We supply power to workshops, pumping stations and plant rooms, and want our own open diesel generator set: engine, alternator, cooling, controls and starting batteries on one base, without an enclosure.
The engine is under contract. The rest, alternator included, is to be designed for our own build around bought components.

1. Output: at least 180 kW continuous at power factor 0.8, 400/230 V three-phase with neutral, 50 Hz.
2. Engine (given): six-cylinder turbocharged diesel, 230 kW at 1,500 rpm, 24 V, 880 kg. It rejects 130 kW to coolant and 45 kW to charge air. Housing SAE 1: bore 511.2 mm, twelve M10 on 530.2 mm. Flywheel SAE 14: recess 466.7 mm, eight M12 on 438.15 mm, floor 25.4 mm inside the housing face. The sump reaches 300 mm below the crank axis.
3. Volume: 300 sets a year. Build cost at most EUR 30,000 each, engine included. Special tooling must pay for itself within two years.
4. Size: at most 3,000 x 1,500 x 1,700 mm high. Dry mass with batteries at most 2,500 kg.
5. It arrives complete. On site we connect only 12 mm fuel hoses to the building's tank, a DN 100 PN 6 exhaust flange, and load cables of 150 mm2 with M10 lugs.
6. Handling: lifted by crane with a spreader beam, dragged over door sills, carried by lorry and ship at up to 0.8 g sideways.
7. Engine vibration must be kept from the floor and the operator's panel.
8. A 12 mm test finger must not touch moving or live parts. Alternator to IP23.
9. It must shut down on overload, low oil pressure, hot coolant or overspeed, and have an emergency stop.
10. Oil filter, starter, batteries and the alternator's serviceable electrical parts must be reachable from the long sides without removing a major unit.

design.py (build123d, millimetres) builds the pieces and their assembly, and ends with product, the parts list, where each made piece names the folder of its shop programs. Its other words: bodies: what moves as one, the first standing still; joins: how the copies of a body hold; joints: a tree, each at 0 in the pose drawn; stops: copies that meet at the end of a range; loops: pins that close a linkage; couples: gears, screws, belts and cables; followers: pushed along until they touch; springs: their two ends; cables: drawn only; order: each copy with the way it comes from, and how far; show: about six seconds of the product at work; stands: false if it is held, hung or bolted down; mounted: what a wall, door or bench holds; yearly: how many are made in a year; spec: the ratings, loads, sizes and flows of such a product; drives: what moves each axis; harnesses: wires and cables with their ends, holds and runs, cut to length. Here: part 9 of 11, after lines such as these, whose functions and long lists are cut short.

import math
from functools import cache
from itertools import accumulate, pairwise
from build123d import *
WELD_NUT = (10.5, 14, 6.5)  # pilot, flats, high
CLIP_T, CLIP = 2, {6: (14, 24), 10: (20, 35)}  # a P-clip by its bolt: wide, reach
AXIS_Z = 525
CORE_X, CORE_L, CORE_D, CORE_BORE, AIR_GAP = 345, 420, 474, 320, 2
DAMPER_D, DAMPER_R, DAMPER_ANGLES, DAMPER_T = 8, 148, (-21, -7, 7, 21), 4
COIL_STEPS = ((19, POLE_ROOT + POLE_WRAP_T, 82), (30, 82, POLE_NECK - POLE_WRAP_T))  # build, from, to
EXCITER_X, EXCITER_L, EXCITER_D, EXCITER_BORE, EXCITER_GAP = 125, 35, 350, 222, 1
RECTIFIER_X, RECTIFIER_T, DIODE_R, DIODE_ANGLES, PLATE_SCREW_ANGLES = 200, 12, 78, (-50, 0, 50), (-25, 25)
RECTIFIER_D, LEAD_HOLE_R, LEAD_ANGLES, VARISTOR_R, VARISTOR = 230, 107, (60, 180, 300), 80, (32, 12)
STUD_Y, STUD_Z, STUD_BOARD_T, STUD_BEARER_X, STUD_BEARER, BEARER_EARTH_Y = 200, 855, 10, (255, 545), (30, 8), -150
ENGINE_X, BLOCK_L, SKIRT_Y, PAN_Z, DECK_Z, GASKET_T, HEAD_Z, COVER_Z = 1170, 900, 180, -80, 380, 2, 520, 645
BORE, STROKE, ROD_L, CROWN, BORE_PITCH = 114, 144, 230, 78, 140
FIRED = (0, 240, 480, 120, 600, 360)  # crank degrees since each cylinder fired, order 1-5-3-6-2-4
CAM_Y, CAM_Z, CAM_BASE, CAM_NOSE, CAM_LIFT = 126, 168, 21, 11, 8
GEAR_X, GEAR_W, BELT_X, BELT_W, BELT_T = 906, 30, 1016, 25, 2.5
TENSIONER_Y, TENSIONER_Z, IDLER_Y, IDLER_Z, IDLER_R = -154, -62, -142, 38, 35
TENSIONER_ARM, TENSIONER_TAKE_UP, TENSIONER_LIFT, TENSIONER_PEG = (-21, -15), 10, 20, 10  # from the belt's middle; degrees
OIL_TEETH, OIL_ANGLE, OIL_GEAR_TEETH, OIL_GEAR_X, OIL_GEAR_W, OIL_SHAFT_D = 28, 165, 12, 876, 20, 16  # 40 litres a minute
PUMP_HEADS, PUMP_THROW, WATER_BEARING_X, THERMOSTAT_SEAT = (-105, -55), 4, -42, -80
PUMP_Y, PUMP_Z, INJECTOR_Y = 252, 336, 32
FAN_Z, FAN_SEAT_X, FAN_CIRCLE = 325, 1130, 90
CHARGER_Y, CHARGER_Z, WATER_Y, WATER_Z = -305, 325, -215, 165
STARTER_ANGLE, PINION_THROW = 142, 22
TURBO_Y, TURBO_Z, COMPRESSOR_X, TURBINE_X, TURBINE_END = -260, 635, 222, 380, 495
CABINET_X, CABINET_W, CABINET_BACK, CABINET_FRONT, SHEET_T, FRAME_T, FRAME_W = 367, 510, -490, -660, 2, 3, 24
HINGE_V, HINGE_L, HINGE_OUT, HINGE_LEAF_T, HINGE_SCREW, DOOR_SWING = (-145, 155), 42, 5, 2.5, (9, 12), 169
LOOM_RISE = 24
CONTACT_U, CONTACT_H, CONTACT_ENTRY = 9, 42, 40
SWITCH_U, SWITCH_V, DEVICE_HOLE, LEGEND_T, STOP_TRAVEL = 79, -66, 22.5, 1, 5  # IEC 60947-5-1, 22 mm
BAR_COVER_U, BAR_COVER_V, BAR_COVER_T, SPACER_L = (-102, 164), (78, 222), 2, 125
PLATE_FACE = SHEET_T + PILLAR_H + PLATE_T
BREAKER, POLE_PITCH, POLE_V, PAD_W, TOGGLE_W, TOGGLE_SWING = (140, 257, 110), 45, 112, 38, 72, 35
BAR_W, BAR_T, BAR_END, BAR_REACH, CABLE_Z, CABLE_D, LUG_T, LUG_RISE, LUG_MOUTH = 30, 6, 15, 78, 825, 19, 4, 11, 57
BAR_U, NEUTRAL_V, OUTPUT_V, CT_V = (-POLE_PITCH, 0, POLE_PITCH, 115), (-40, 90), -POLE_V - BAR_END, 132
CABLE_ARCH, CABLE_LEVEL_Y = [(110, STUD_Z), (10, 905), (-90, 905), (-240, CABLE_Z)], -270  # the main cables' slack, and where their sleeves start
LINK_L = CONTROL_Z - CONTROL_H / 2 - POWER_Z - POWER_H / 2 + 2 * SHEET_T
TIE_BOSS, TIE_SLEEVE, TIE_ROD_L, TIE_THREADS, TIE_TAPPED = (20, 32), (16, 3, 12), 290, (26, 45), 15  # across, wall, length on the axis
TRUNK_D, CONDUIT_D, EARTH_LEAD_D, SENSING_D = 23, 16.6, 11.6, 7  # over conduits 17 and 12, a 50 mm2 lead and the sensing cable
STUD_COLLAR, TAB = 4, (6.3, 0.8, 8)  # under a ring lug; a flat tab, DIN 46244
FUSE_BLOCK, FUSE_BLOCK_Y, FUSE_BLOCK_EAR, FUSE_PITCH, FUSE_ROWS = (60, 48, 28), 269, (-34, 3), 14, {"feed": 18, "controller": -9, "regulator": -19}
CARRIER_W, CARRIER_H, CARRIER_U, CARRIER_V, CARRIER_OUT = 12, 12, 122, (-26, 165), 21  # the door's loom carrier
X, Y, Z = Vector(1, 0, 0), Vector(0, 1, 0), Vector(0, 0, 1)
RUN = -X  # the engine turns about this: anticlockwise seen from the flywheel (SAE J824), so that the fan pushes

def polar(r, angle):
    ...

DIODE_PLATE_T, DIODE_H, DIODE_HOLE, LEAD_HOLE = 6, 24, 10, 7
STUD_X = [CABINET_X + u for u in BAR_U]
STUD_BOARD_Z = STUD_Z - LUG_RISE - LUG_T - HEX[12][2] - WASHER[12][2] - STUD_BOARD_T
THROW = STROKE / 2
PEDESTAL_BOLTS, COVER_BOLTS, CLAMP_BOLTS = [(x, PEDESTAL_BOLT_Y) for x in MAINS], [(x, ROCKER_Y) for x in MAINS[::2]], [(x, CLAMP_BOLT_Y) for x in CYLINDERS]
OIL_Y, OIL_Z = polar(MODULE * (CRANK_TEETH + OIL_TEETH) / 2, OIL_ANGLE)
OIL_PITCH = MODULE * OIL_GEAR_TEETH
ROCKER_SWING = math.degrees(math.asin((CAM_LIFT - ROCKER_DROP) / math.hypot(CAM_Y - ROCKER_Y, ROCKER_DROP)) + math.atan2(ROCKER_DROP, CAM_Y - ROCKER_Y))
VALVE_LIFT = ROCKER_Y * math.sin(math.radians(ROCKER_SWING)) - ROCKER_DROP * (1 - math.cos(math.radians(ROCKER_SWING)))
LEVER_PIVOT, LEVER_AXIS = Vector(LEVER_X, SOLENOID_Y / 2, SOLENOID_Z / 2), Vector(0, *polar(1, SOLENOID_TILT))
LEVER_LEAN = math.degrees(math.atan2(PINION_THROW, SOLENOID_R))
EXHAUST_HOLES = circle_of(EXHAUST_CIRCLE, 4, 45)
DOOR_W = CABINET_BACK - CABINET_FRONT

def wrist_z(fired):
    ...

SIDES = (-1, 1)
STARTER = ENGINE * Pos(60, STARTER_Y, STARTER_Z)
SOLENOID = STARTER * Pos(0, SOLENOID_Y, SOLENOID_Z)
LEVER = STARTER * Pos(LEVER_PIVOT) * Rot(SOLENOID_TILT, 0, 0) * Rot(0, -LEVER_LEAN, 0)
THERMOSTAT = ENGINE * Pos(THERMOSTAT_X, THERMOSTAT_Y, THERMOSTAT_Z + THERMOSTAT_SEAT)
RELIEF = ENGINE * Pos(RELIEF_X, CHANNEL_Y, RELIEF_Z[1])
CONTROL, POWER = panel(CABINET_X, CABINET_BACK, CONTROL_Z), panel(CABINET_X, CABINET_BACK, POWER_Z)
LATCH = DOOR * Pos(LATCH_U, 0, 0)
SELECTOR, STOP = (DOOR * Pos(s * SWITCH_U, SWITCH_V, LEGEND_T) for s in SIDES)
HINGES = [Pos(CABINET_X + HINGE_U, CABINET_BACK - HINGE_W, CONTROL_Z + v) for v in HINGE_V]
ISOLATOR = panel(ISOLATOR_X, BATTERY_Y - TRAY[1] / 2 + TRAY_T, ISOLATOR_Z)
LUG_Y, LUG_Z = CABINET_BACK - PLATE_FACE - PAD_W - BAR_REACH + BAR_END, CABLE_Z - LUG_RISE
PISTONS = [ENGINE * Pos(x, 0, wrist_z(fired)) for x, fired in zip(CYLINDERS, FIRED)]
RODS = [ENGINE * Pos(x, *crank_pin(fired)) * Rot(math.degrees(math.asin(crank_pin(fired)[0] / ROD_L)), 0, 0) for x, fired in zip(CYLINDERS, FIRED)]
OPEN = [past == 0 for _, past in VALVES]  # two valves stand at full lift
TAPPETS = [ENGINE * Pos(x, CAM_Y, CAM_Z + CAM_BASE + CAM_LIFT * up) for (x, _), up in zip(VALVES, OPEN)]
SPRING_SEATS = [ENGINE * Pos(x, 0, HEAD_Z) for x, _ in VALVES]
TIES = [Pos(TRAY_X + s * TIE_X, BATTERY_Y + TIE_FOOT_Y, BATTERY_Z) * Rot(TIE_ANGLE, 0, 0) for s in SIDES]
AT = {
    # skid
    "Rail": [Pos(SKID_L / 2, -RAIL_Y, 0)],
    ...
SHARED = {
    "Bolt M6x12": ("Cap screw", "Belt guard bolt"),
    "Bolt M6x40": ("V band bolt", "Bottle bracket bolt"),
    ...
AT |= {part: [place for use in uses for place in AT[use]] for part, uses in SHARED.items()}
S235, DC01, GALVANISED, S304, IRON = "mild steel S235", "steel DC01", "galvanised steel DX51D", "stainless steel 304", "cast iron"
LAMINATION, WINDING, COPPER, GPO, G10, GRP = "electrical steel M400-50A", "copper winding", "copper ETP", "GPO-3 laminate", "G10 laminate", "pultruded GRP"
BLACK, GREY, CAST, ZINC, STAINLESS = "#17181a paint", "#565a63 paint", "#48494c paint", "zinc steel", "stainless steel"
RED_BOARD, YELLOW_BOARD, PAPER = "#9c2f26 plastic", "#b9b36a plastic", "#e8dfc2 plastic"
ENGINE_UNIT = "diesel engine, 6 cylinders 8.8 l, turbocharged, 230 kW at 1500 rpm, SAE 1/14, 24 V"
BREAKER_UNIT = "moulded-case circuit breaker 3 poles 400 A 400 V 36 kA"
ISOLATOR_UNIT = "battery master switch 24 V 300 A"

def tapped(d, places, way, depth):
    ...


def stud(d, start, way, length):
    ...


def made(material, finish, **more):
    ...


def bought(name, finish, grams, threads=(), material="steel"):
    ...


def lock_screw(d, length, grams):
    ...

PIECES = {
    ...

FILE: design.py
    "Board screw": {"bought": "TAPPING 2.9x9.5"},
    "Controller case": made("PC-ABS V0", "#26282b plastic"),
    "Case screw": {"bought": "TAPPING 2.9x13"},
    "DIN rail": bought("DIN rail 35 x 7.5 x 400, slotted", ZINC, 130),
    "Miniature breaker": bought("miniature circuit breaker 1 pole 6 A, rail clip", "white plastic", 110, material="PA6"),
    "Relay": bought("relay 24 V 30 A in its socket, rail clip", "#3b6fb0 plastic", 95, material="PA6"),
    "Terminal block": bought("terminal block 6 mm2, rail clip", "#9a9da0 plastic", 14, material="PA6"),
    "Bridge terminal": bought("terminal block 6 mm2, 4 poles with sliding bridges, rail clip", "#9a9da0 plastic", 70, material="PA6"),
    "End stop": bought("end stop 8 mm, rail clip", "#9a9da0 plastic", 8, material="PA6"),
    "Wire duct": bought("slotted wiring duct 40 x 40 x 400", "#8d9094 plastic", 90, material="PVC"),
    "Duct cover": bought("cover for wiring duct 40 x 400", "#8d9094 plastic", 42, material="PVC") | {"flexible": True},
    "Loom carrier": made(DC01, GREY),
    "Breaker": bought(BREAKER_UNIT, "#2b2d30 plastic", 5400, tapped(10, [(u, s * POLE_V, PAD_W) for u in BAR_U[:3] for s in SIDES], -Z, 20), "BMC"),
    "Breaker toggle": bought(BREAKER_UNIT, "#2a7fd4 plastic", 70, material="PA6"),
    "Trip button": bought(BREAKER_UNIT, "#e8642c plastic", 1, material="PA6"),
    "Breaker screw": {"bought": "ISO4762 M6x90"},
    "Line bar": made(COPPER, "tin"),
    "Pole washer": bought("conical spring washer DIN 6796 for M10", ZINC, 6.5),
    "Pole bolt": {"bought": "ISO4017 M10x25"},
    "Load bolt": {"bought": "ISO4017 M10x20"},
    "Current transformer": bought("current transformer 400/5 A 5 VA, bar 30 x 6", "black plastic", 260, tapped(4, [(0, 19, BAR_T + 1)], Z, 23), "PC"),
    "Transformer screw": {"bought": "ISO7045 M4x30"},
    "Neutral bar": made(COPPER, "tin"),
    "Insulator": bought("stand-off insulator 38 mm M8, 1000 V", RED_BOARD, 75, tapped(8, [(0, 0, 0)], Z, 14) + tapped(8, [(0, 0, PAD_W)], -Z, 14), "BMC"),
    "Insulator bolt": {"bought": "ISO4017 M8x12"},
    "Neutral bolt": lock_screw(8, 16, 15),
    "Bearer earth bolt": lock_screw(8, 12, 13),
    "Bar lug": bought("compression lug 150 mm2 M10", "tin", 70, material="copper"),
    "Lug nut": {"bought": "ISO4032 M10"},
    "Earth bar": made(COPPER, "tin"),
    "Load earth stud": {"bought": "ISO4017 M10x40"},
    "Load earth nut": {"bought": "ISO4032 M10"},
    "Earth bar bolt": {"bought": "ISO4017 M6x20"},
    "Cover spacer": bought("insulating spacer M5 x 125", "black plastic", 22, tapped(5, [(0, 0, 0)], Z, 12) + tapped(5, [(0, 0, SPACER_L)], -Z, 12), "PA6-GF30"),
    "Bar cover": made("PC V0", "clear"),
    "Spacer screw": {"bought": "ISO7045 M5x12"},
    "Gland plate": made("aluminium 5052-H32", "aluminium"),
    "Gland blank": bought("blind grommet M32", "black rubber", 8, material="rubber"),
    "Link grommet": bought("sleeve grommet M25", "#c9ccd0 rubber", 6, material="rubber"),
    "Conduit gland": bought("conduit gland M25 x 1.5 for conduit 17", "black plastic", 16, stud(25, (0, 0, 0), -Z, 10), "PA6"),
    "Gland nut": bought("gland lock nut M25 x 1.5", "black plastic", 3, tapped(25, [(0, 0, 0)], Z, 5), "PA6"),
    "Battery tray": made(S235, BLACK),
    "Tray stop": made(S235, BLACK),
    "Tie boss": made(S235, BLACK),
    "Tray foot": made(S235, BLACK),
    "Tray bolt": lock_screw(8, 16, 15),
    "Tray nut": bought("hexagon weld nut M8, DIN 929", BLACK, 6, tapped(8, [(0, 0, -0.9)], Z, WELD_NUT[2] + 0.9)),
    "Battery": bought("lead-acid starter battery 12 V 150 Ah 900 A", "#2a2b2d plastic", 36000, material="PP"),
    "Clamp bar": made(S235, BLACK),
    "Tie sleeve": made(S235, BLACK),
    "Tie rod": made(S235, ZINC, threads=stud(8, (0, 0, 0), Z, TIE_THREADS[0]) + stud(8, (0, 0, TIE_ROD_L), -Z, TIE_THREADS[1])),
    "Tie washer": {"bought": "ISO7089 M8"},
    "Tie nut": {"bought": "ISO7040 M8"},
    "Positive clamp": bought("battery post clamp +, with boot", "tin", 85, material="brass"),
    "Red boot": bought("battery post clamp +, with boot", "#d02028 rubber", 25, material="rubber"),
    "Negative clamp": bought("battery post clamp -, with boot", "tin", 85, material="brass"),
    "Black boot": bought("battery post clamp -, with boot", "black rubber", 25, material="rubber"),
    "Isolator bracket": made(S235, BLACK),
    "Feed fuse": bought("blade fuse 20 A 32 V in its holder, push mount", "black plastic", 25, material="PA6"),
    "Isolator": bought(ISOLATOR_UNIT, ZINC, 320, stud(22, (0, 0, 0), Z, 16) + [t for s in SIDES for t in stud(10, (0, s * 14, -42 - STUD_COLLAR), -Z, 18)]),
    "Isolator key": bought(ISOLATOR_UNIT, "#d02028 plastic", 20, material="PA6"),
}
for piece, entry in PIECES.items():
    if "bought" not in entry:
        entry["folder"] = piece.lower().replace(" ", "_")


def copy_of(piece, n):
    """The name of a piece's nth copy, or of the shared standard part that serves as such."""
    for part, uses in SHARED.items():
        if piece in uses:
            return f"{part}-{n + sum(len(AT[use]) for use in uses[:uses.index(piece)])}"
    return f"{piece}-{n}"


def every(*pieces):
    return [copy_of(piece, k + 1) for piece in pieces for k in range(len(AT[piece]))]


def some(piece, *numbers):
    return [copy_of(piece, n) for n in numbers]


def to_one(kind, base, *pieces):
    """Joins every copy of the pieces to one copy."""
    return [[copy, base, kind] for copy in every(*pieces)]


def in_pairs(kind, these, those):
    return [[a, b, kind] for a, b in zip(these, those, strict=True)]


def put(copies, way, travel):
    return [{"put": every(copies) if isinstance(copies, str) else copies, "from": list(way), "travel": travel}]


def singly(copies, way, travel):
    return [step for copy in copies for step in put([copy], way, travel)]


def moved(copies, *path):
    return [{"put": copies, "path": [list(p) for p in path]}]


def first(copy):
    return [{"put": [copy]}]


def in_place(piece, how="wound"):
    return [{"put": [copy], "in_place": how} for copy in every(piece)]


def fasten(*pieces, travel=45, only=None):
    """Screws, nuts and washers go on along their own axes; one step for each direction."""
    found = []
    for piece in pieces:
        ways = {}
        for n, (copy, place) in enumerate(zip(every(piece), AT[piece]), 1):
            if only is None or n in only:
                ways.setdefault(tuple(round(v, 6) for v in place.z_axis.direction), []).append(copy)
        found += [step for way, copies in ways.items() for step in put(copies, way, travel)]
    return found


def through_windows(piece, travel, which=slice(None)):
    """Each goes in between the adaptor's ribs, from the nearer side, and then along its own axis."""
    found = []
    for copy, place in zip(every(piece)[which], AT[piece][which]):
        y, z = place.position.Y, place.position.Z - AXIS_Z
        u, v = polar(320, math.degrees(math.atan2(z, y)) // 60 * 60 + 30)
        found += moved([copy], place.z_axis.direction * travel, (0, u - y, v - z), (0, math.copysign(450, u) - u, 0))
    return found


def group(name, *parts):
    return [{"group": name, "steps": [step for part in parts for step in part]}]


def hose_with_clamps(name, hose_copy, *clamps):
    return group(name, first(hose_copy), *[put([copy], way, 60) for copy, way in clamps])


def on_engine(x, y, z):
    return [ENGINE_X + x, y, AXIS_Z + z]


def joint(name, kind, moves, at, axis, on="frame", **more):
    return {"name": name, "type": kind, "on": on, "moves": moves, "at": list(at), "axis": list(axis), **more}


def via(point, way=None, body="frame"):
    return {"point": Vector(point), "way": way, "body": body}


def cable(d, finish, leaves, arrives, *stops):
    """Runs smoothly through stops; leaves and arrives are its directions at the ends."""
    stops = [s if isinstance(s, dict) else via(s) for s in stops]
    legs = [(b["point"] - a["point"]).normalized() for a, b in zip(stops, stops[1:])]
    ways = [leaves, *[a + b if s["way"] is None else s["way"] for s, a, b in zip(stops[1:], legs, legs[1:])], arrives]
    return {"d": d, "finish": finish, "through": [[s["body"], list(s["point"]), list(way.normalized())] for s, way in zip(stops, ways)]}


def spot(frame, *point):
    return tuple((frame * Pos(*point)).position)


def flow(of, bar, bore, start, end):
    return {"of": of, "bar": bar, "bore": bore, "in": list(start), "out": list(end)}


VALVE_COVER = every("Valve cover", "Filler cap") + every("Engine bolt M8x25")[:len(COVER_BOLTS)]  # it goes on over the injectors' loom
ENGINE_PARTS = [copy for piece, entry in PIECES.items() if entry.get("bought") == ENGINE_UNIT for copy in every(piece) if copy not in VALVE_COVER]
ROTOR = every("Shaft", "Core key", "Fan key", "Hub key", "Rotor core", "Damper plate", "Damper bar", "Field coil", "Pole wrap", "Root collar", "Shoe collar", "Coil support", "Pole wedge",
              "Exciter core", "Exciter winding", "Rectifier hub", "Rectifier circlip", "Diode plate", "Diode", "Reverse diode", "Diode plate screw", "Varistor", "Varistor screw",
              "Alternator fan", "Drive hub", "Drive disc", "Hub washer", "Hub bolt", "Disc washer", "Disc bolt", "Bearing inner ring")
EARTH_POINT = ("Earth stud", "Bonding washer", "Bonding nut")
NUMBERS, VALVE_NUMBERS = range(1, 7), range(1, 13)
SHUT_SPRINGS, PRESSED_SPRINGS = iter(every("Valve spring")), iter(every("Pressed valve spring"))

BODIES = {
    "frame": ["Rail-1"],
    "crank": every("Crankshaft", "Flywheel", "Ring gear", "Crank gear", "Crank key", "Crank pulley", "Pulley plate", "Crank bolt") + ROTOR,
    **{f"rod {n}": [f"{piece}-{n}" for piece in ("Connecting rod", "Rod cap", "Rod shell", "Rod bush")] + some("Rod bolt", 2 * n - 1, 2 * n) for n in NUMBERS},
    **{f"piston {n}": [f"Piston-{n}", f"Piston pin-{n}", *some("Piston ring", 3 * n - 2, 3 * n - 1, 3 * n), *some("Piston circlip", 2 * n - 1, 2 * n)] for n in NUMBERS},
    "camshaft": every("Camshaft", "Cam gear") + ["Gear key-1"],
    **{f"tappet {n}": [f"Tappet-{n}", f"Pushrod-{n}"] for n in VALVE_NUMBERS},
    **{f"rocker {n}": [f"Rocker-{n}"] for n in VALVE_NUMBERS},
    **{f"valve {n}": [f"Valve-{n}", f"Spring retainer-{n}", f"Valve collets-{n}"] for n in VALVE_NUMBERS},
    "fuel pump": every("Fuel pump shaft", "Pump gear") + ["Gear key-2"],
    **{f"plunger {n}": [f"Pump plunger-{n}"] for n in (1, 2)},
    "oil pump": every("Oil pump gear", "Oil drive gear", "Oil drive key"),
    "oil idler": every("Oil pump idler"),
    "relief valve": every("Relief plunger"),
    "thermostat": every("Thermostat valve"),
    "fan": every("Fan hub", "Fan", "Fan bolt"),
    "charger": every("Charger rotor"),
    "water pump": every("Water pump rotor"),
    "tensioner": every("Tensioner arm"),
    "idler": every("Tensioner pulley"),
    "turbo": every("Turbo rotor"),
    "armature": every("Starter armature"),
    "pinion": every("Starter pinion"),
    "shift lever": every("Shift lever"),
    "solenoid": every("Solenoid plunger"),
    "door": every("Door", "Door seal", "Door hinge leaf", "Latch body", "Latch nut", "Legend plate", "Selector body", "Stop button body", "Contact block", "Controller bezel", "Keypad", "Display",
                  "Controller board", "Controller plug", "Board screw", "Controller case", "Case screw") + ["Hinge bar-2", *every("Hinge screw")[4:], "Loom carrier-1"]
    + [f"{piece}-4" for piece in EARTH_POINT],
    "latch": every("Latch knob", "Latch cam", "Cam screw"),
    "selector": every("Selector knob"),
    "stop button": every("Stop button"),
    "toggle": every("Breaker toggle"),
    "master key": every("Isolator key"),
}

JOINTS = [
    joint("crank", "hinge", "crank", on_engine(BLOCK_L / 2, 0, 0), RUN),
    *[joint(f"rod {n}", "hinge", f"rod {n}", place.position, X, on="crank") for n, place in zip(NUMBERS, RODS)],
    *[joint(f"piston {n}", "slide", f"piston {n}", place.position, Z, range=[ROD_L - THROW - wrist_z(fired), ROD_L + THROW - wrist_z(fired)]) for n, place, fired in zip(NUMBERS, PISTONS, FIRED)],
    joint("camshaft", "hinge", "camshaft", on_engine(BLOCK_L / 2, CAM_Y, CAM_Z), RUN),
    *[joint(f"tappet {n}", "slide", f"tappet {n}", place.position, Z, range=[-CAM_LIFT * up, CAM_LIFT * (1 - up)]) for n, place, up in zip(VALVE_NUMBERS, TAPPETS, OPEN)],
    *[joint(f"rocker {n}", "hinge", f"rocker {n}", place.position, X, range=[-ROCKER_SWING * up, ROCKER_SWING * (1 - up)]) for n, place, up in zip(VALVE_NUMBERS, AT["Rocker"], OPEN)],
    *[joint(f"valve {n}", "slide", f"valve {n}", place.position, Z, range=[-VALVE_LIFT * (1 - up), VALVE_LIFT * up]) for n, place, up in zip(VALVE_NUMBERS, SPRING_SEATS, OPEN)],
    joint("fuel pump", "hinge", "fuel pump", on_engine(BLOCK_L, PUMP_Y, PUMP_Z), RUN),
    joint("fan", "hinge", "fan", on_engine(BELT_X, 0, FAN_Z), RUN),
    joint("charger", "hinge", "charger", on_engine(BELT_X, CHARGER_Y, CHARGER_Z), RUN),
    joint("water pump", "hinge", "water pump", on_engine(BELT_X, WATER_Y, WATER_Z), RUN),
    joint("tensioner", "hinge", "tensioner", on_engine(BELT_X + TENSIONER_ARM[0], TENSIONER_Y, TENSIONER_Z), X, range=[0, TENSIONER_LIFT], holds_by=["Tensioner arm-1", "Tensioner-1"]),
    joint("idler", "hinge", "idler", on_engine(BELT_X, IDLER_Y, IDLER_Z), RUN, on="tensioner"),
    joint("turbo", "hinge", "turbo", on_engine(COMPRESSOR_X + 85, TURBO_Y, TURBO_Z), X, holds_by="load"),
    *[joint(f"plunger {n}", "slide", f"plunger {n}", place.position, Y, range=[-PUMP_THROW, PUMP_THROW]) for n, place in enumerate(AT["Pump plunger"], 1)],
    joint("oil pump", "hinge", "oil pump", on_engine(OIL_GEAR_X, OIL_Y, OIL_Z), RUN),
    joint("oil idler", "hinge", "oil idler", on_engine(OIL_GEAR_X, OIL_Y, OIL_Z - OIL_PITCH), RUN),
    joint("relief valve", "slide", "relief valve", RELIEF.position, -Z, range=[0, 6], holds_by="load"),
    joint("thermostat", "slide", "thermostat", THERMOSTAT.position, -Z, range=[0, 8], holds_by="load"),
    joint("starter", "hinge", "armature", STARTER.position, -RUN),
    joint("solenoid", "slide", "solenoid", SOLENOID.position, X, range=[0, PINION_THROW]),
    joint("shift lever", "hinge", "shift lever", LEVER.position, LEVER_AXIS, range=[0, 2 * LEVER_LEAN]),
    joint("starter pinion", "slide", "pinion", STARTER.position, -X, on="armature", range=[0, PINION_THROW]),
    joint("door", "hinge", "door", HINGES[0].position, -Z, range=[0, DOOR_SWING], after={"latch": 90}, holds_by="hand"),
    joint("latch", "hinge", "latch", LATCH.position, -Y, on="door", range=[0, 90], holds_by=["Latch knob-1", "Latch body-1"]),
    joint("selector", "hinge", "selector", SELECTOR.position, Y, on="door", range=[0, 90], holds_by=["Selector knob-1", "Selector body-1"]),
    joint("stop button", "slide", "stop button", STOP.position, Y, on="door", range=[0, STOP_TRAVEL], holds_by=["Stop button-1", "Stop button body-1"]),
    joint("breaker", "hinge", "toggle", AT["Breaker toggle"][0].position, -X, range=[0, TOGGLE_SWING], holds_by=["Breaker toggle-1", "Breaker-1"]),
    joint("master switch", "hinge", "master key", ISOLATOR.position, Y, range=[0, 90], holds_by=["Isolator key-1", "Isolator-1"]),
]

JOINS = [
    # MIG fillets: skid, alternator frame, brackets and posts; TIG or spot welds: sheet
    *to_one("weld", "Rail-1", "Rail cap", "Alternator bearer", "Engine bearer"),
    *to_one("weld", "Rail cap-1", "Tray nut"),
    *to_one("weld", "Far rail-1", "Far rail cap", "Alternator bearer", "Engine bearer", "Earth boss"),
    *in_pairs("weld", every("Gusset", "Lifting gusset"), ["Rail-1", "Far rail-1"] * 3),
    *in_pairs("weld", every("Gusset", "Lifting gusset"), ["Rail cap-1", "Far rail cap-1"] * 3),
    *in_pairs("weld", every("End plate"), ["Rail-1"] * 2 + ["Far rail-1"] * 2),
    *in_pairs("weld", every("End plate"), every("End member") * 2),
    *to_one("weld", "Barrel-1", "Barrel ring", "Landing bar", "Saddle", "Barrel lug", "Terminal box front", "Terminal box side", "Terminal box far side"),
    *[[sole, saddle, "weld"] for sole in every("Sole") for saddle in every("Saddle")],
    *[j for side in every("Terminal box side", "Terminal box far side") for j in to_one("weld", side, "Terminal box rear", "Terminal box front", "Stud bearer")],
    ["Cleaner shelf-1", "Cleaner strap-1", "weld"],
    *in_pairs("weld", every("Hose bead"), every("Hot pipe", "Hot pipe", "Cold pipe", "Cold pipe")),
    *in_pairs("weld", every("Foot sole"), every("Rear foot", "Front foot")),
    *in_pairs("weld", every("Radiator foot"), every("Radiator side", "Radiator far side")),
    ["Shroud ring-1", "Shroud-1", "weld"],
    *to_one("weld", "Guard face-1", "Guard side", "Guard lid", "Guard rail"),
    *[j for side in every("Guard side") for j in to_one("weld", side, "Guard rail")],
    *in_pairs("weld", every("Post gusset", "Post foot"), every("Left post", "Right post") * 2),
    *in_pairs("weld", every("Pillar"), ["Control box-1"] * 4 + ["Breaker box-1"] * 4),
    *in_pairs("weld", every("Control frame", "Breaker box frame", "Breaker recess"), every("Control box", "Breaker box", "Breaker cover")),
    ["Door rim-1", "Control frame-1", "weld"],
    *in_pairs("weld", every("Hinge bar"), every("Control box", "Door")),
    ["Loom carrier-1", "Door-1", "weld"],
    *in_pairs("weld", every("Earth stud"),
              every("Control box", "Control box", "Breaker box", "Door", "Breaker box", "Breaker cover", "Terminal box far side", "Terminal box lid")),  # stud welds
    *to_one("weld", "Battery tray-1", "Tray foot", "Tray stop", "Tie boss", "Isolator bracket"),
    *to_one("weld", "Clamp bar-1", "Tie sleeve"),
    # shrunk and pressed seats
    *to_one("press", "Stator core-1", "Landing bar"),
    *[j for seat in every("Barrel", "Stator core") for j in to_one("press", seat, "Stator pin")],
    *in_pairs("press", every("Stator pin"), every("Landing bar")),
    ["Bearing O-ring-1", "Bearing outer ring-1", "press"],  # keeps the floating ring from creeping
    ["Exciter stator-1", "Rear bracket-1", "press"],
    *to_one("press", "Shaft-1", "Rotor core", "Exciter core", "Rectifier hub", "Alternator fan", "Drive hub", "Bearing inner ring"),
    *to_one("press", "Terminal box front-1", "Regulator standoff"),
    # self-clinching nuts
    *in_pairs("press", every("Panel nut"), ["Guard face-1"] * 5 + ["Breaker box frame-1"] * 8 + ["Breaker plate-1"] * 8),
    *in_pairs("press", every("Clinch nut"), ["Terminal box side-1"] * 4 + ["Breaker box-1"] * 4 + ["Terminal box side-1"] * 2 + ["Terminal box far side-1"] * 2 + ["Breaker box-1"] * 4 + ["Control plate-1"] * 6),
    *[j for plate in every("Damper plate") for j in to_one("solder", plate, "Damper bar")],  # silver-brazed with a torch
    # the windings, with their liners, wedges and supports, are held by the impregnating varnish, not by a glue
    *to_one("glue", "Stator core-1", "Slot liner"),
    *to_one("glue", "Stator winding-1", "Slot liner", "Slot wedge"),
    *to_one("glue", "Rotor core-1", "Pole wrap", "Root collar", "Shoe collar", "Coil support"),
    *in_pairs("glue", every("Field coil"), every("Pole wrap")),
    *in_pairs("glue", every("Pole wedge"), every("Field coil") * 2),
    *to_one("glue", "Exciter stator-1", "Exciter coil"),
    *to_one("glue", "Exciter core-1", "Exciter winding"),
    # bonded and soldered
    *in_pairs("glue", every("Mount bell"), every("Mount")),  # vulcanised by the mount's maker
    ["Door seal-1", "Door-1", "glue"],
    ["Window edging-1", "Barrel-1", "glue"],
    *to_one("solder", "Controller board-1", "Display", "Controller plug"),  # each plug's header is soldered, and the plug is pushed into it
    *to_one("solder", "Regulator board-1", "Regulator terminal"),
    # hoses are pushed on tight, under their clips
    *in_pairs("clamp", every("Intake clamp", "Compressor clamp"), ["Intake elbow-1"] * 2 + ["Intake hose-1"] * 2),
    *in_pairs("press", ["Intake elbow-1"] * 2 + ["Intake hose-1"] * 2, every("Air cleaner", "Intake tube", "Intake tube", "Compressor housing")),
    *in_pairs("clamp", every("Charge clamp"), humps_twice := some("Hump hose", 1, 1, 2, 2, 3, 3, 4, 4)),
    *in_pairs("press", humps_twice, every("Discharge elbow", "Hot pipe", "Hot pipe", "Charge cooler", "Inlet manifold", "Cold pipe", "Cold pipe", "Charge cooler")),
    *in_pairs("clamp", every("Water clamp"), water_twice := every("Top hose", "Top hose", "Bottom hose", "Bottom hose")),
    *in_pairs("press", water_twice, every("Thermostat housing", "Radiator core", "Water pump", "Radiator core")),
    *[j for half in every("V band") for j in to_one("clamp", half, "Exhaust elbow", "Turbine housing")],
    *in_pairs("clamp", every("Positive clamp", "Negative clamp"), every("Battery") * 2),
    # clips, pegs and grommets
    *to_one("snap", "DIN rail-1", "Miniature breaker", "Relay"),
    *to_one("snap", "DIN rail-2", "Terminal block", "Bridge terminal"),
    ["Duct cover-1", "Wire duct-1", "snap"],
    *in_pairs("snap", every("End stop"), some("DIN rail", 1, 1, 1, 1, 2, 2)),
    ["Rectifier circlip-1", "Shaft-1", "snap"],  # opened with pliers, and let into its groove
    ["Feed fuse-1", "Isolator bracket-1", "snap"],
    *to_one("snap", "Gland plate-1", "Gland blank"),
    *to_one("snap", "Control box-1", "Link grommet"),
]

TIE_WAY = TIES[0].z_axis.direction

# A machine screw with no lock nut, serrated flange or lock washer goes in with a medium thread-locker; on the exhaust, with an anti-seize paste.
ORDER = [
    # skid
    *first("Rail-1"),
    *put(every("Alternator bearer", "Engine bearer"), Y, 100),
    *put("Far rail", Y, 100),
    *put("Earth boss", -Y, 100),
    *put(["Gusset-1", *some("Lifting gusset", 1, 3)], Z, 250),
    *put(["Gusset-2", *some("Lifting gusset", 2, 4)], Z, 250),
    *group("rail cap", first("Rail cap-1"), fasten("Tray nut")),
    *put(["@rail cap"], Z, 100),
    *put("Far rail cap", Z, 100),
    *put(some("End plate", 1, 3), -X, 100),
    *put(some("End plate", 2, 4), X, 100),
    *put(["End member-1"], -X, 100),
    *put(["End member-2"], X, 100),
    *fasten("Fuel union", "Union nut", travel=50),
    *[step for pair in zip(every("Mount"), every("Mount bell")) for step in put(list(pair), Z, 100)],
    *fasten("Mount bolt", travel=90),
    # engine
    *[step for n, foot in enumerate(every("Rear foot", "Front foot"), 1) for step in group(f"foot {n}", first(f"Foot sole-{n}"), put([foot], Z, 30))],
    *group("engine", [{"put": ENGINE_PARTS}], moved(VALVE_COVER, Z * 135, Y * 400),
           *[put([f"@foot {n}"], way, 200) for n, way in enumerate((-Y, Y, -Y, Y), 1)], put("Sender bracket", -Y, 60), fasten("Rear foot bolt", "Front foot bolt"),
           moved(every("Oil pressure sender"), Z * 35, -Y * 100), fasten("Sender nut")),
    *put(["@engine"], Z, 400),
    *moved(some("Engine mount bolt", 1, 2), Z * 47, -X * 300),
    *fasten("Engine mount bolt", travel=47, only=(3, 4)),
    # alternator
    *group("rotor", first("Shaft-1"), put("Core key", Z, 60),
           group("poles", first("Rotor core-1"), put(["Damper plate-1"], -X, 30), put(["Damper plate-2"], X, 30), put("Damper bar", X, CORE_L + 30), put("Coil support", X, CORE_L + 90),
                 in_place("Root collar", "opened"), in_place("Shoe collar", "opened"), in_place("Pole wrap"), in_place("Field coil"), put(every("Pole wedge")[:4], -X, 200), put(every("Pole wedge")[4:], X, 200)),
           put(["@poles"], -X, 800),
           group("rectifier", first("Rectifier hub-1"), put("Diode plate", X, 30), fasten("Diode plate screw", "Diode", "Reverse diode", "Varistor", "Varistor screw")),
           put(["@rectifier"], -X, 220), put("Rectifier circlip", -X, 150),
           group("armature", first("Exciter core-1"), in_place("Exciter winding")),
           put(["@armature"], -X, 150),
           put("Fan key", Z, 40), put("Alternator fan", X, 180), put("Hub key", Z, 40), put("Drive hub", X, 110)),
    *group("end bracket", first("Rear bracket-1"), put("Wave spring", X, 110), in_place("Bearing O-ring", "opened"), group("exciter", first("Exciter stator-1"), in_place("Exciter coil")), put(["@exciter"], X, 80),
           put("Inlet screen", X, 40), fasten("Screen screw", only=range(9, 13)), put("Lifting lug", -X, 30), fasten("Lifting lug bolt")),
    *group("stator", first("Stator core-1"), put("Slot liner", X, CORE_L + 30), in_place("Stator winding"), put("Slot wedge", X, CORE_L + 100)),
    *group("box side", first("Terminal box side-1"), fasten("Clinch nut", travel=10, only=(1, 2, 3, 4, 9, 10))),
    *group("box far side", first("Terminal box far side-1"), fasten("Clinch nut", travel=10, only=(11, 12)), fasten("Earth stud", only=(7,))),
    *group("alternator", first("Barrel-1"), put("Landing bar", X, 600), put(["Barrel ring-1"], -X, 40), put(["Barrel ring-2"], X, 40), put("Saddle", -Z, 200), put("Sole", -Z, 40), put("Barrel lug", Z, 40),
           put("Terminal box front", Z, 300), put(["@box side"], Z, 300), put(["@box far side"], Z, 300), put("Stud bearer", -X, 450), put("Terminal box rear", -X, 40),
           in_place("Window edging", "opened"), put("Regulator standoff", X, 30), put(["@stator"], X, 640), fasten("Stator pin", travel=30),
           put("Adaptor", X, 40), through_windows("Adaptor bolt", 40, slice(12)), put("Baffle", X, 170), fasten("Screen screw", only=range(13, 17)),
           put(["@rotor"], X, 1050), put(every("Bearing inner ring", "Bearing outer ring"), -X, 60), put(["@end bracket"], -X, 160), fasten("Bracket bolt", travel=60), put("Rear cap", -X, 30), fasten("Cap screw"), fasten("Access cover"), fasten("Screen screw", travel=20, only=range(17, 25)),
           singly(every("Drive disc"), X, 30), fasten("Hub washer", "Hub bolt"),
           group("stud board", first("Stud board-1"), fasten("Stud washer", "Terminal stud", travel=65, only=range(1, 9)), fasten("Stud nut", only=range(1, 5))),
           put(["@stud board"], Z, 220), fasten("Stud board bolt"), put(some("Stud lug", 5, 6, 7, 8), Z, 200), moved(every("Fuse block"), Z * 25, -Y * 20, Z * 180), fasten("Fuse block screw"),
           group("regulator", first("Regulator board-1"), fasten("Regulator terminal")), moved(["@regulator"], -X * 20, Z * 180), fasten("Regulator screw"),
           moved(every("Regulator transformer"), -X * 10, Z * 180), fasten("Transformer bolt")),
    *moved(["@alternator"], -X * 60, Z * 700),
    *through_windows("Adaptor bolt", 40, slice(12, 24)),
    *through_windows("Disc washer", 80),
    *through_windows("Disc bolt", 80),
    *fasten("Foot bolt"),
    *fasten("Earth washer", "Earth bolt", only=(1, 2)),
    *put(["Screen-1"], -Y, 300),
    *put(["Screen-2"], Y, 300),
    *fasten("Screen screw", travel=20, only=range(1, 9)),
    # exhaust and intake
    *put("Exhaust stay", Z, 250),
    *fasten("Stay bolt", only=(1,)),
    *moved(["Exhaust elbow-1"], X * 20, -Y * 200),
    *moved(["V band-2"], -Z * 70, -Y * 200),
    *put(["V band-1"], Z, 90),
    *fasten("V band bolt"),
    *moved(every("V band nut"), -Z * 70, -Y * 250),
    *fasten("Stay bolt", only=(2,)),
    *put("Exhaust gasket", Z, 30),
    *put("Bellows", Z, 250),
    *[step for copy, (x, y) in zip(every("Bellows bolt"), EXHAUST_HOLES) for step in moved([copy], Z * 27, (x, y, 0))],
    *put(every("Short heat shield", "Long heat shield"), -Y, 120),
    *put("Shield band", -Y, 120),
    *fasten("Shield bolt"),
    *fasten("Harness clip", only=(5, 6, 7)),
    *fasten("Harness clip bolt", "Small clip", "Trunk clip", "Clip screw"),
    *group("cleaner bracket", first("Cleaner strap-1"), put("Cleaner shelf", Z, 80)),
    *moved(["@cleaner bracket"], -X * 10, Z * 400),
    *fasten("Harness clip", only=range(1, 5)),
    *fasten("Strap bolt", "Fuel clip", "Fuel clip bolt"),
    *hose_with_clamps("reducer", "Intake hose-1", ("Intake clamp-3", -X), ("Compressor clamp-1", X)),
    *put(["@reducer"], -X, 80),
    *put("Intake tube", -X, 80),
    *hose_with_clamps("elbow", "Intake elbow-1", ("Intake clamp-1", Y), ("Intake clamp-2", X)),
    *group("cleaner", [{"put": every("Air cleaner", "Air element", "Rain hat", "Restriction indicator", "Dust valve")}], put(["@elbow"], -Y, 80)),
    *moved(["@cleaner"], -X * 40, Z * 400),
    *fasten("Cleaner bolt", travel=30),
    # charge air and cooling
    *[step for n, way in zip((1, 2, 3, 4), (X, X, Z, X)) for step in hose_with_clamps(f"hump {n}", f"Hump hose-{n}", (f"Charge clamp-{2 * n - 1}", -way), (f"Charge clamp-{2 * n}", way))],
    *put(["@hump 1"], X, 100),
    *group("hot pipe", first("Hot pipe-1"), put(["Hose bead-1"], -X, 50), put(["Hose bead-2"], X, 50)),
    *put(["@hot pipe"], X, 200),
    *put(["@hump 3"], Z, 200),
    *group("cold pipe", first("Cold pipe-1"), put(["Hose bead-3"], -Z, 50), put(["Hose bead-4"], X, 50)),
    *put(["@cold pipe"], Z, 200),
    *hose_with_clamps("bottom hose", "Bottom hose-1", ("Water clamp-3", Z), ("Water clamp-4", X)),
    *moved(["@bottom hose"], -Z * 45, X * 200),
    *hose_with_clamps("top hose", "Top hose-1", ("Water clamp-1", -Z), ("Water clamp-2", X)),
    *put(["@top hose"], Z, 450),
    *put(["@hump 2"], X, 100),
    *put(["@hump 4"], X, 100),
    *group("guard", first("Guard face-1"), fasten("Panel nut", only=range(1, 6)), put("Guard side", X, 150), put("Guard lid", X, 150), put("Guard rail", X, 150), put("Belt guard", -X, 30), fasten("Belt guard bolt"),
           put("Bottle bracket", -X, 30), fasten("Bottle bracket bolt"), fasten("Bottle bracket nut"), put("Bottle", Z, 260), fasten("Bottle bolt")),
    *put(["@guard"], X, 700),
    *put("Fan", X, 200),
    *fasten("Fan bolt"),
    *group("radiator", group("near side", first("Radiator side-1"), put(["Radiator foot-1"], -Z, 30)), group("far side", first("Radiator far side-1"), put(["Radiator foot-2"], -Z, 30)),
           group("shroud", first("Shroud-1"), put("Shroud ring", -X, 30)),
           first("@near side"), put(every("Radiator core", "Radiator cap"), Y, 100), put("Charge cooler", -X, 200), put(["@far side"], Y, 100), fasten("Core bolt"), put(["@shroud"], -X, 100),
           put("Grille", X, 30), fasten("Guard bolt", only=range(9, 17)), fasten("Grille nut", only=range(1, 9))),
    *put(["@radiator"], X, 500),
    *moved(some("Radiator foot bolt", 1, 2), -Z * 65, -Y * 120),
    *moved(some("Radiator foot bolt", 3, 4), -Z * 65, Y * 120),
    *fasten("Radiator foot washer", "Radiator foot nut"),
    *fasten("Guard bolt", only=range(1, 9)),
    *fasten("Grille nut", only=range(9, 17)),
    # cabinet
    *group("left post", first("Left post-1"), put(["Post gusset-1"], -X, 80), put(["Post foot-1"], -Z, 30)),
    *group("right post", first("Right post-1"), put(["Post gusset-2"], X, 80), put(["Post foot-2"], -Z, 30)),
    *put(["@left post"], Z, 100),
    *put(["@right post"], Z, 100),
    *moved(every("Post bolt"), -Z * 60, -Y * 120),
    *fasten("Post nut", only=range(1, 9)),
    *group("breaker plate", first("Breaker plate-1"), fasten("Panel nut", only=range(14, 22)), put(every("Breaker", "Breaker toggle", "Trip button"), -Y, 50), fasten("Breaker screw", travel=110),
           *[group(f"pole {n}", first(f"Line bar-{n}"), put([f"Current transformer-{n}"], -Z, 100), fasten("Transformer screw", only=(n,))) for n in (1, 2, 3)],
           *[put([f"@pole {n}"], -Y, 120) for n in (1, 2, 3)], fasten("Pole washer", travel=90, only=range(1, 7)), fasten("Pole bolt", "Load bolt", travel=90, only=(1, 2, 3)),
           put("Insulator", -Y, 50), fasten("Insulator bolt"), put("Neutral bar", -Y, 50), fasten("Neutral bolt", only=(2,)),
           put("Earth bar", -Y, 30), fasten("Load earth stud"), singly(every("Load earth nut"), -Y, 40), fasten("Neutral bolt", only=(1,)), fasten("Bonding washer", only=(11,)), fasten("Earth bar bolt", only=(3,)),
           put("Bar lug", Z, 40), fasten("Pole washer", only=range(7, 11)), fasten("Pole bolt", only=range(4, 8)), fasten("Lug nut", travel=15), put("Cover spacer", -Y, 50), fasten("Spacer screw", only=(1, 2, 3, 4))),
    *group("box frame", first("Breaker box frame-1"), fasten("Panel nut", only=range(6, 14))),
    *group("breaker box", first("Breaker box-1"), fasten("Clinch nut", only=(5, 6, 7, 8, 13, 14, 15, 16)), put(some("Pillar", 5, 6, 7, 8), -Y, 200), fasten("Earth stud", only=(3, 5)), put(["@box frame"], -Y, 30),
           put("Cable bush", Y, 30), fasten("Small gland", "Cable gland"), put("Gland plate", -Z, 30), fasten("Gland plate screw"), put("Gland blank", -Z, 20)),
    *put(["@breaker box"], -Y, 200),
    *put("Gaiter", Z, 200),
    *fasten("Bush screw", travel=25),
    *group("control box", first("Control box-1"), put(["Hinge bar-1"], -Y, 30), put(some("Pillar", 1, 2, 3, 4), -Y, 200), fasten("Earth stud", only=(1, 2)), put("Control frame", -Y, 30), put("Door rim", -Y, 30),
           fasten("Conduit gland"), moved(every("Gland nut"), -Y * 30, Z * 80, -Y * 200)),
    *put(["@control box"], -Y, 200),
    *fasten("Box bolt", travel=25),
    *moved(every("Post nut")[8:16], X * 40, -Z * 12, -Y * 200),
    *moved(every("Post nut")[16:], -X * 40, -Z * 12, -Y * 200),
    *put("Link grommet", -Z, 25),
    *put(["@breaker plate"], -Y, 220),
    *group("control plate", first("Control plate-1"), fasten("Clinch nut", only=range(17, 23)), put(every("DIN rail", "Wire duct"), -Y, 30), fasten("Rail screw", travel=60),
           singly(every("Miniature breaker", "Relay", "Terminal block", "Bridge terminal", "End stop"), -Y, 30)),
    *put(["@control plate"], -Y, 200),
    *fasten("Plate screw", travel=200),
    *fasten("Bonding washer", only=(1, 2, 3, 9, 10, 12)),
    *fasten("Bonding nut", only=(1, 2, 3)),
    *fasten("Earth bar bolt", only=(1, 2, 4)),
    *fasten("Bearer earth bolt"),
    *put(some("Stud lug", 1, 2, 3, 4), Z, 200),
    *fasten("Stud washer", travel=160, only=range(9, 13)),
    *fasten("Stud nut", travel=160, only=range(5, 9)),
    *group("lid", first("Terminal box lid-1"), fasten(*EARTH_POINT, only=(8,))),
    *fasten("Bonding washer", "Bonding nut", only=(7,)),
    *put(["@lid"], Z, 60),
    *fasten("Lid screw"),
    *put("Bar cover", -Y, 60),
    *fasten("Spacer screw", only=(5, 6, 7, 8)),
    *group("cover", first("Breaker cover-1"), put("Breaker recess", Y, 30), fasten(*EARTH_POINT, only=(6,))),
    *fasten("Bonding washer", "Bonding nut", only=(5,)),
    *put(["@cover"], -Y, 80),
    *fasten("Cover screw"),
    *group("controller", first("Controller bezel-1"), put("Keypad", Y, 30), group("board", first("Controller board-1"), put("Display", -Y, 30), fasten("Controller plug")), put(["@board"], Y, 30), fasten("Board screw")),
    *group("door", first("Door-1"), put(["Hinge bar-2", "Loom carrier-1"], Y, 30), fasten(*EARTH_POINT, only=(4,)), put("Door seal", Y, 40),
           put(["@controller"], -Y, 30), put("Controller case", Y, 60), fasten("Case screw"), put("Legend plate", -Y, 30),
           put(every("Selector body", "Selector knob"), -Y, 50), put(every("Stop button body", "Stop button"), -Y, 50), put("Contact block", Y, 50),
           put(every("Latch body", "Latch knob"), -Y, 50), fasten("Latch nut"), put("Latch cam", Y, 20), fasten("Cam screw")),
    *put("Duct cover", -Y, 150),
    *moved(["@door"], -X * 16, -Y * 120),
    *[step for n in (1, 2) for step in put([f"Box hinge leaf-{n}", f"Door hinge leaf-{n}"], -X, 18)],
    *fasten("Hinge screw", travel=15),
    # batteries
    *group("tray", first("Battery tray-1"), put("Tray foot", -Z, 50), put(every("Tray stop", "Tie boss"), Z, 50), put("Isolator bracket", X, 50), fasten("Feed fuse"), put("Isolator", Y, 80), fasten("Isolator nut"), put("Isolator key", -Y, 40),
           *[group(f"tie {n}", first(f"Tie rod-{n}"), put([f"Tie nut-{n + 2}"], -TIE_WAY, 30)) for n in (1, 2)], put(["@tie 1"], TIE_WAY, 40), put(["@tie 2"], TIE_WAY, 40)),
    *put(["@tray"], -Y, 350),
    *fasten("Tray bolt", travel=70),
    *fasten("Terminal nut", travel=25),
    *fasten("Earth washer", "Earth bolt", only=(3,)),
    *moved(every("Battery"), Z * 30, -Y * 300),
    *group("clamp bar", first("Clamp bar-1"), put("Tie sleeve", Z, 30)),
    *put(["@clamp bar"], TIE_WAY, 90),
    *fasten("Tie washer", "Tie nut", only=(1, 2)),
    *[step for n in (1, 2) for step in put([f"Positive clamp-{n}", f"Red boot-{n}"], Z, 40)],
    *[step for n in (2, 1) for step in put([f"Negative clamp-{n}", f"Black boot-{n}"], Z, 40)],
]

# ---------------------------------------------------------------- wiring
PHASES = {"U": "brown", "V": "black", "W": "grey", "N": "blue"}
RATED_AMPS, FIELD_AMPS, EXCITER_AMPS, CHARGE_AMPS = 361, 50, 3, 55
ENTRY_W, DUCT_LANE = PLATE_FACE + LOOM_RISE, (8, 44)  # the rail devices' mouths; v and w of the door's loom in the duct
CARRIER_FACE, CONTACT_W = DOOR_W - SHEET_T - CARRIER_H, DOOR_W - SHEET_T - CONTACT_ENTRY
LINK = AT["Link grommet"][0].position
DIODE_PIN_X, COIL_END = RECTIFIER_X + RECTIFIER_T + DIODE_PLATE_T + DIODE_H, CORE_X - DAMPER_T - 2 - COIL_STEPS[-1][0]
LASHING_X, LINK_X, LASHING_R = 262, 286, 46  # where the rotor's leads and links are bound to the shaft
WINDING_X, WINDING_R, WINDING_Y = 296, 211, (42, 12, -18, -48)  # where the stator's leads leave its overhang
FUSE_WAYS = [STUD_BEARER_X[1] + FUSE_PITCH * (1.5 - k) for k in range(4)]  # U, V, W and N
EARTH_50, EARTH_6 = "50 mm2 green-yellow flex", "6 mm2 green-yellow flex"
BIG_LUG = {"mm2": 150, "amps": 400}
CUTS = {  # each harness's free lengths, from hold to hold in the order of its runs; like harnesses share a line
    "Armature lead A": [74], "Armature lead B": [70], "Armature lead C": [74], "Diode link A": [95], "Diode link C": [95], "Diode link B": [110, 110], "Varistor lead": [110],
    "Field lead plus": [130, 99], "Field lead minus": [100], "Field link": [83, 83], "Stator lead U": [185], "Main cable": [443, 220, 59], "Fuse feed U": [377], "Stator lead V": [229],
    "Fuse feed V": [301], "Stator lead W": [285], "Fuse feed W": [227], "Stator lead N": [372], "Fuse feed N": [128], "Exciter link": [72],
    "Exciter field pair": [150, 200, 152, 162, 200, 105, 100], "Regulator loom": [150, 85, 125, 145], "Transformer secondary": [140], "Supply feed": [258], "Supply link": [105],
    "Fuel feed": [199], "Start feed": [215], "Trip feed": [133], "Fuel output": [179], "Start output": [222], "Trip output": [222], "Screen link": [174],
    "Sensing cable": [145, 81, 140, 470, 185, 315, 120, 140, 85, 85, 30, 96], "Breaker loom": [86, 41, 41, 45, 116, 219, 286, 97, 122], "Skid strap": [475],
    "Frame earth": [394, 191, 145, 111, 95, 148], "Neutral link": [305, 95, 193], "Control box earth": [349, 220, 241, 95, 244], "Breaker box earth": [140], "Cover earth": [280],
    "Lid earth": [320], "Door loom": [107, 88, 85, 58, 86, 88, 20, 37, 20, 33, 20, 147, 50, 32, 35, 35, 67, 261, 330, 115, 70, 55, 95, 78, 90, 25, 79, 18, 47, 76, 68, 68, 94, 175, 110, 161],
    "Volts loom": [150, 150, 197, 345, 79, 147, 89, 91],
    "Engine harness": [79, 73, 95, 112, 45, 70, 115, 465, 193, 325, 355, 60, 320, 265, 90, 60, 30, 227, 30, 440, 107, 565, 64, 110, 220, 120, 135, 92, 360, 115, 79, 93, 125, 330],
    "Injector lead": [215, 165], "Injector loom": [182, 36, 45, 94, 140, 45, 94, 140, 140, 43, 43, 43, 43, 43], "Battery link": [43], "Positive lead": [600, 190],
    "Negative lead": [260, 330, 330, 340], "Engine earth": [380], "Starter link": [310],
}


def end(on, by, at, out, **more):
    return {"on": on, "by": by, "at": Vector(at), "out": Vector(out).normalized(), **more}


def ring(on, size, seat, out, **more):
    return end(on, f"ring M{size}", seat.position, out, row=seat.z_axis.direction, **more)


def bolted(piece, n, size, seat, out, **more):
    """A ring lug that goes on with its bolt."""
    return ring(copy_of(piece, n), size, seat, out, after=copy_of(piece, n), **more)


def fork(at, along, **more):
    return {"at": Vector(at), "along": Vector(along).normalized(), **more}


def tie(on, at, along):
    return fork(at, along, tie=on)


def clip(piece, n, d=CONDUIT_D, bolt=10):
    place = AT[piece][n - 1]
    return fork(spot(place, CLIP[bolt][1], 0, (d + CLIP_T) / 2), place.y_axis.direction, by=copy_of(piece, n))


def gland(piece, n, seal):
    place = AT[piece][n - 1]
    return fork(spot(place, 0, 0, seal), place.z_axis.direction, by=copy_of(piece, n))


def run(*stops, **how):
    return {"via": stops, **how}


def dressed(*stops, **how):
    return run(*stops, dressed=True, **how)


def later(places, piece):
    """Ends or holds that wait until the last copy of that piece is on."""
    return {name: place | {"after": every(piece)[-1]} for name, place in places.items()}


def plain(entry):
    return {key: list(value) if isinstance(value, Vector) else value for key, value in entry.items()}


def measured(way, cuts):
    """A run with the free length in front of each of its stretches."""
    found = [way["via"][0]]
    for before, stop in pairwise(way["via"]):
        if isinstance(before, str):
            found.append(next(cuts))
        found.append(stop if isinstance(stop, str) else list(stop))
    return way | {"via": found}


def harness(name, after, ends, holds, runs, wires, cables=()):
    """Laid after a copy, a group or the last copy of a piece."""
    cuts = iter(CUTS.get(name) or CUTS[name.rsplit(" ", 1)[0]])
    return {"name": name, "after": every(after)[-1] if after in AT else after, "ends": {key: plain(entry) for key, entry in ends.items()}, "holds": {key: plain(entry) for key, entry in holds.items()},
            "runs": [measured(way, cuts) for way in runs], "wires": wires, "cables": list(cables)}


def lead(name, after, net, size, amps, start, *stops, **how):
    """A harness of one wire: from its first end past points and holds to its last."""
    *between, finish = stops
    holds = {f"hold {n}": stop for n, stop in enumerate((stop for stop in between if isinstance(stop, dict)), 1)}
    names = iter(holds)
    way = run("from", *[next(names) if isinstance(stop, dict) else stop for stop in between], "to", **how)
    return harness(name, after, {"from": start, "to": finish}, holds, [way], [[net, "from.1", "to.1", size, amps]])


def screened_pair(size, d, start, finish, *cores):
    return {"kind": f"2x{size} screened twisted pair cable", "d": d, "from": start, "to": finish, "cores": [[*core, colour, 0.05] for core, colour in zip(cores, ("white", "brown"))]}


def in_box(u, v, w):
    return spot(CONTROL, u, v, w)


def in_power(u, v, w):
    return spot(POWER, u, v, w)


def outward(angle):
    return Vector(0, *polar(1, angle))


def on_rotor(x, r, angle):
    return Vector(x, 0, AXIS_Z) + outward(angle) * r


def through_link(x, y):
    """Up through the grommet between the boxes, off its middle."""
    return [LINK + Vector(x, y, z) for z in (-12, LINK_L + 22)]


def rotor_leads():
    """Exciter armature -> diodes -> four coils in series; the long ones are bound to the shaft, and all are impregnated with the rotor"""
    diodes = {a + turn: copy_of(piece, n) for piece, turn in (("Diode", 0), ("Reverse diode", 180)) for n, a in enumerate(DIODE_ANGLES, 1)}
    lug_angles = [a + turn for turn in (0, 180) for a in PLATE_SCREW_ANGLES]

    def pin(angle, out):
        return end(diodes[angle], "solder", on_rotor(DIODE_PIN_X - 4, DIODE_R, angle) + out * (4 if out == X else 2), out)

    def plate(n):
        return ring(copy_of("Diode plate screw", n), 6, field_lugs[n - 1], outward(lug_angles[n - 1]))

    def coil(n, side):
        return end(copy_of("Field coil", n), "weld", on_rotor(COIL_END, 105, 90 * n + 20 * side), -X)

    def lashing(angle, d, x=LASHING_X):
        return fork(on_rotor(x, LASHING_R + d / 2, angle), outward(angle + 90), by="tape", on="Shaft-1")

    phase, field, amps = "6 mm2 white silicone", "10 mm2 {} silicone", round(FIELD_AMPS * math.sqrt(2 / 3))
    return [
        *[lead(f"Armature lead {net}", "@armature", f"EXCITER {net}", phase, amps, end("Exciter winding-1", "lead", on_rotor(EXCITER_X + EXCITER_L + 24, 101, hole), X + outward(hole) * 0.7),
               *[on_rotor(x, LEAD_HOLE_R, hole) for x in (RECTIFIER_X, RECTIFIER_X + RECTIFIER_T + 2)], pin(diode, outward(diode))) for net, hole, diode in zip("ABC", LEAD_ANGLES, (50, 180, -50))],
        *[lead(f"Diode link {net}", "Varistor screw", f"EXCITER {net}", phase, amps, pin(a, -Y), pin(180 - a, Y)) for net, a in (("A", 50), ("C", -50))],
        lead("Diode link B", "@armature", "EXCITER B", phase, amps, pin(0, X), on_rotor(LASHING_X, 58, 40), lashing(90, 5.6), on_rotor(LASHING_X, 58, 140), pin(180, X)),
        *[lead(f"Varistor lead {n - 1}", "Varistor screw", net, "1 mm2 blue silicone", 0.1, end("Varistor-1", "lead", spot(varistor[0], 0, 0, VARISTOR[1] / 2) + Y * s * VARISTOR[0] / 2, Y * s),
               on_rotor(221, 98, 90 - 30 * s), on_rotor(221, 108, 90 - 55 * s), plate(n)) for net, n, s in (("F+", 2, 1), ("F-", 3, -1))],
        lead("Field lead plus", "@armature", "F+", field.format("red"), FIELD_AMPS, plate(1), on_rotor(240, 112, -25), on_rotor(LASHING_X, 80, -32), lashing(-75, 6.6), on_rotor(275, 85, -112), coil(3, -1)),
        lead("Field lead minus", "@armature", "F-", field.format("blue"), FIELD_AMPS, plate(4), on_rotor(240, 112, 205), on_rotor(275, 106, 202), coil(2, 1)),
        *[lead(f"Field link {k}", "Pole wedge", f"F{k}", field.format("white"), FIELD_AMPS, coil(n, 1), on_rotor(LINK_X, 84, 90 * n + 17), lashing(90 * n + 45, 6.6, LINK_X),
               on_rotor(LINK_X, 84, 90 * n + 73), coil(n % 4 + 1, -1)) for k, n in enumerate((3, 4, 1), 1)],
    ]


def exciter_coil(n, side):
    return end(copy_of("Exciter coil", n), "solder", spot(AT["Exciter coil"][n - 1], EXCITER_L / 2 + 15, 12 * side, 15), X)


def fuse_row(row, **more):
    return end("Fuse block-1", "ferrule", spot(fuse_block[0], 0, FUSE_ROWS[row], FUSE_BLOCK[2]), Z, row=-X, pitch=FUSE_PITCH, **more)


def on_bearer(n, x, y, d):
    return tie(copy_of("Stud bearer", n), (STUD_BEARER_X[n - 1] + x, y, STUD_BOARD_Z + d / 2), Y)


def power_leads():
    """Stator -> studs -> breaker; each main cable arches over the barrel so that the alternator can rock on its mounts, is sleeved through the gaiter, and gripped by its gland"""
    found, level = [], STUD_Z - 2 * LUG_RISE
    for n, (net, x, y, turn, way) in enumerate(zip(PHASES, STUD_X, WINDING_Y, (130, 100, 85, 60), FUSE_WAYS), 1):
        post, lower, lane, row = copy_of("Terminal stud", n), copy_of("Stud lug", n + 4), STUD_Z + 55 - 10 * n, FUSE_BLOCK_Y + FUSE_ROWS["feed"]
        found += [
            lead(f"Stator lead {net}", "Slot wedge", net, "150 mm2 white silicone", RATED_AMPS, end("Stator winding-1", "weld", (WINDING_X, y, AXIS_Z + math.sqrt(WINDING_R ** 2 - y ** 2)), Z),
                 (WINDING_X, y, level), (x, turn, level), end(post, "ring M12", (x, STUD_Y - LUG_MOUTH, level), -Y, drawn=lower, after=lower, fitted_in_place=True, **BIG_LUG), dressed=True),
            harness(f"Main cable {net}", "Stud lug-1",
                    {"stud": end(post, "ring M12", (x, STUD_Y - LUG_MOUTH, STUD_Z), -Y, drawn=copy_of("Stud lug", n), fitted_in_place=True, **BIG_LUG),
                     "bar": end(copy_of("Pole bolt", n + 3), "ring M10", (x, LUG_Y + LUG_MOUTH, CABLE_Z), Y, drawn=copy_of("Bar lug", n), **BIG_LUG)},
                    {"sleeve": fork((x, CABLE_LEVEL_Y, CABLE_Z), Y), "gland": gland("Cable gland", n, 0)},
                    [dressed("stud", *[(x, *corner) for corner in CABLE_ARCH], "sleeve"), run("sleeve", "gland", cover="sleeve"), run("gland", "bar")],
                    [[net, "stud.1", "bar.1", f"150 mm2 {PHASES[net]} silicone", RATED_AMPS]]),
            # these four have no fuse in front of them: each is short, sleeved and kept apart from the others
            lead(f"Fuse feed {net}", "Stud lug-1", net, f"2.5 mm2 {PHASES[net]} silicone", 1.2, ring(post, 12, Pos(Y * 4) * stud_seats[n - 1], Y), (x, STUD_Y + 40, STUD_Z - 4), (x, row, lane), (way, row, lane),
                 end("Fuse block-1", "ferrule", (way, row, STUD_BOARD_Z + FUSE_BLOCK[2]), Z), dressed=True, cover="sleeve")]
    return found
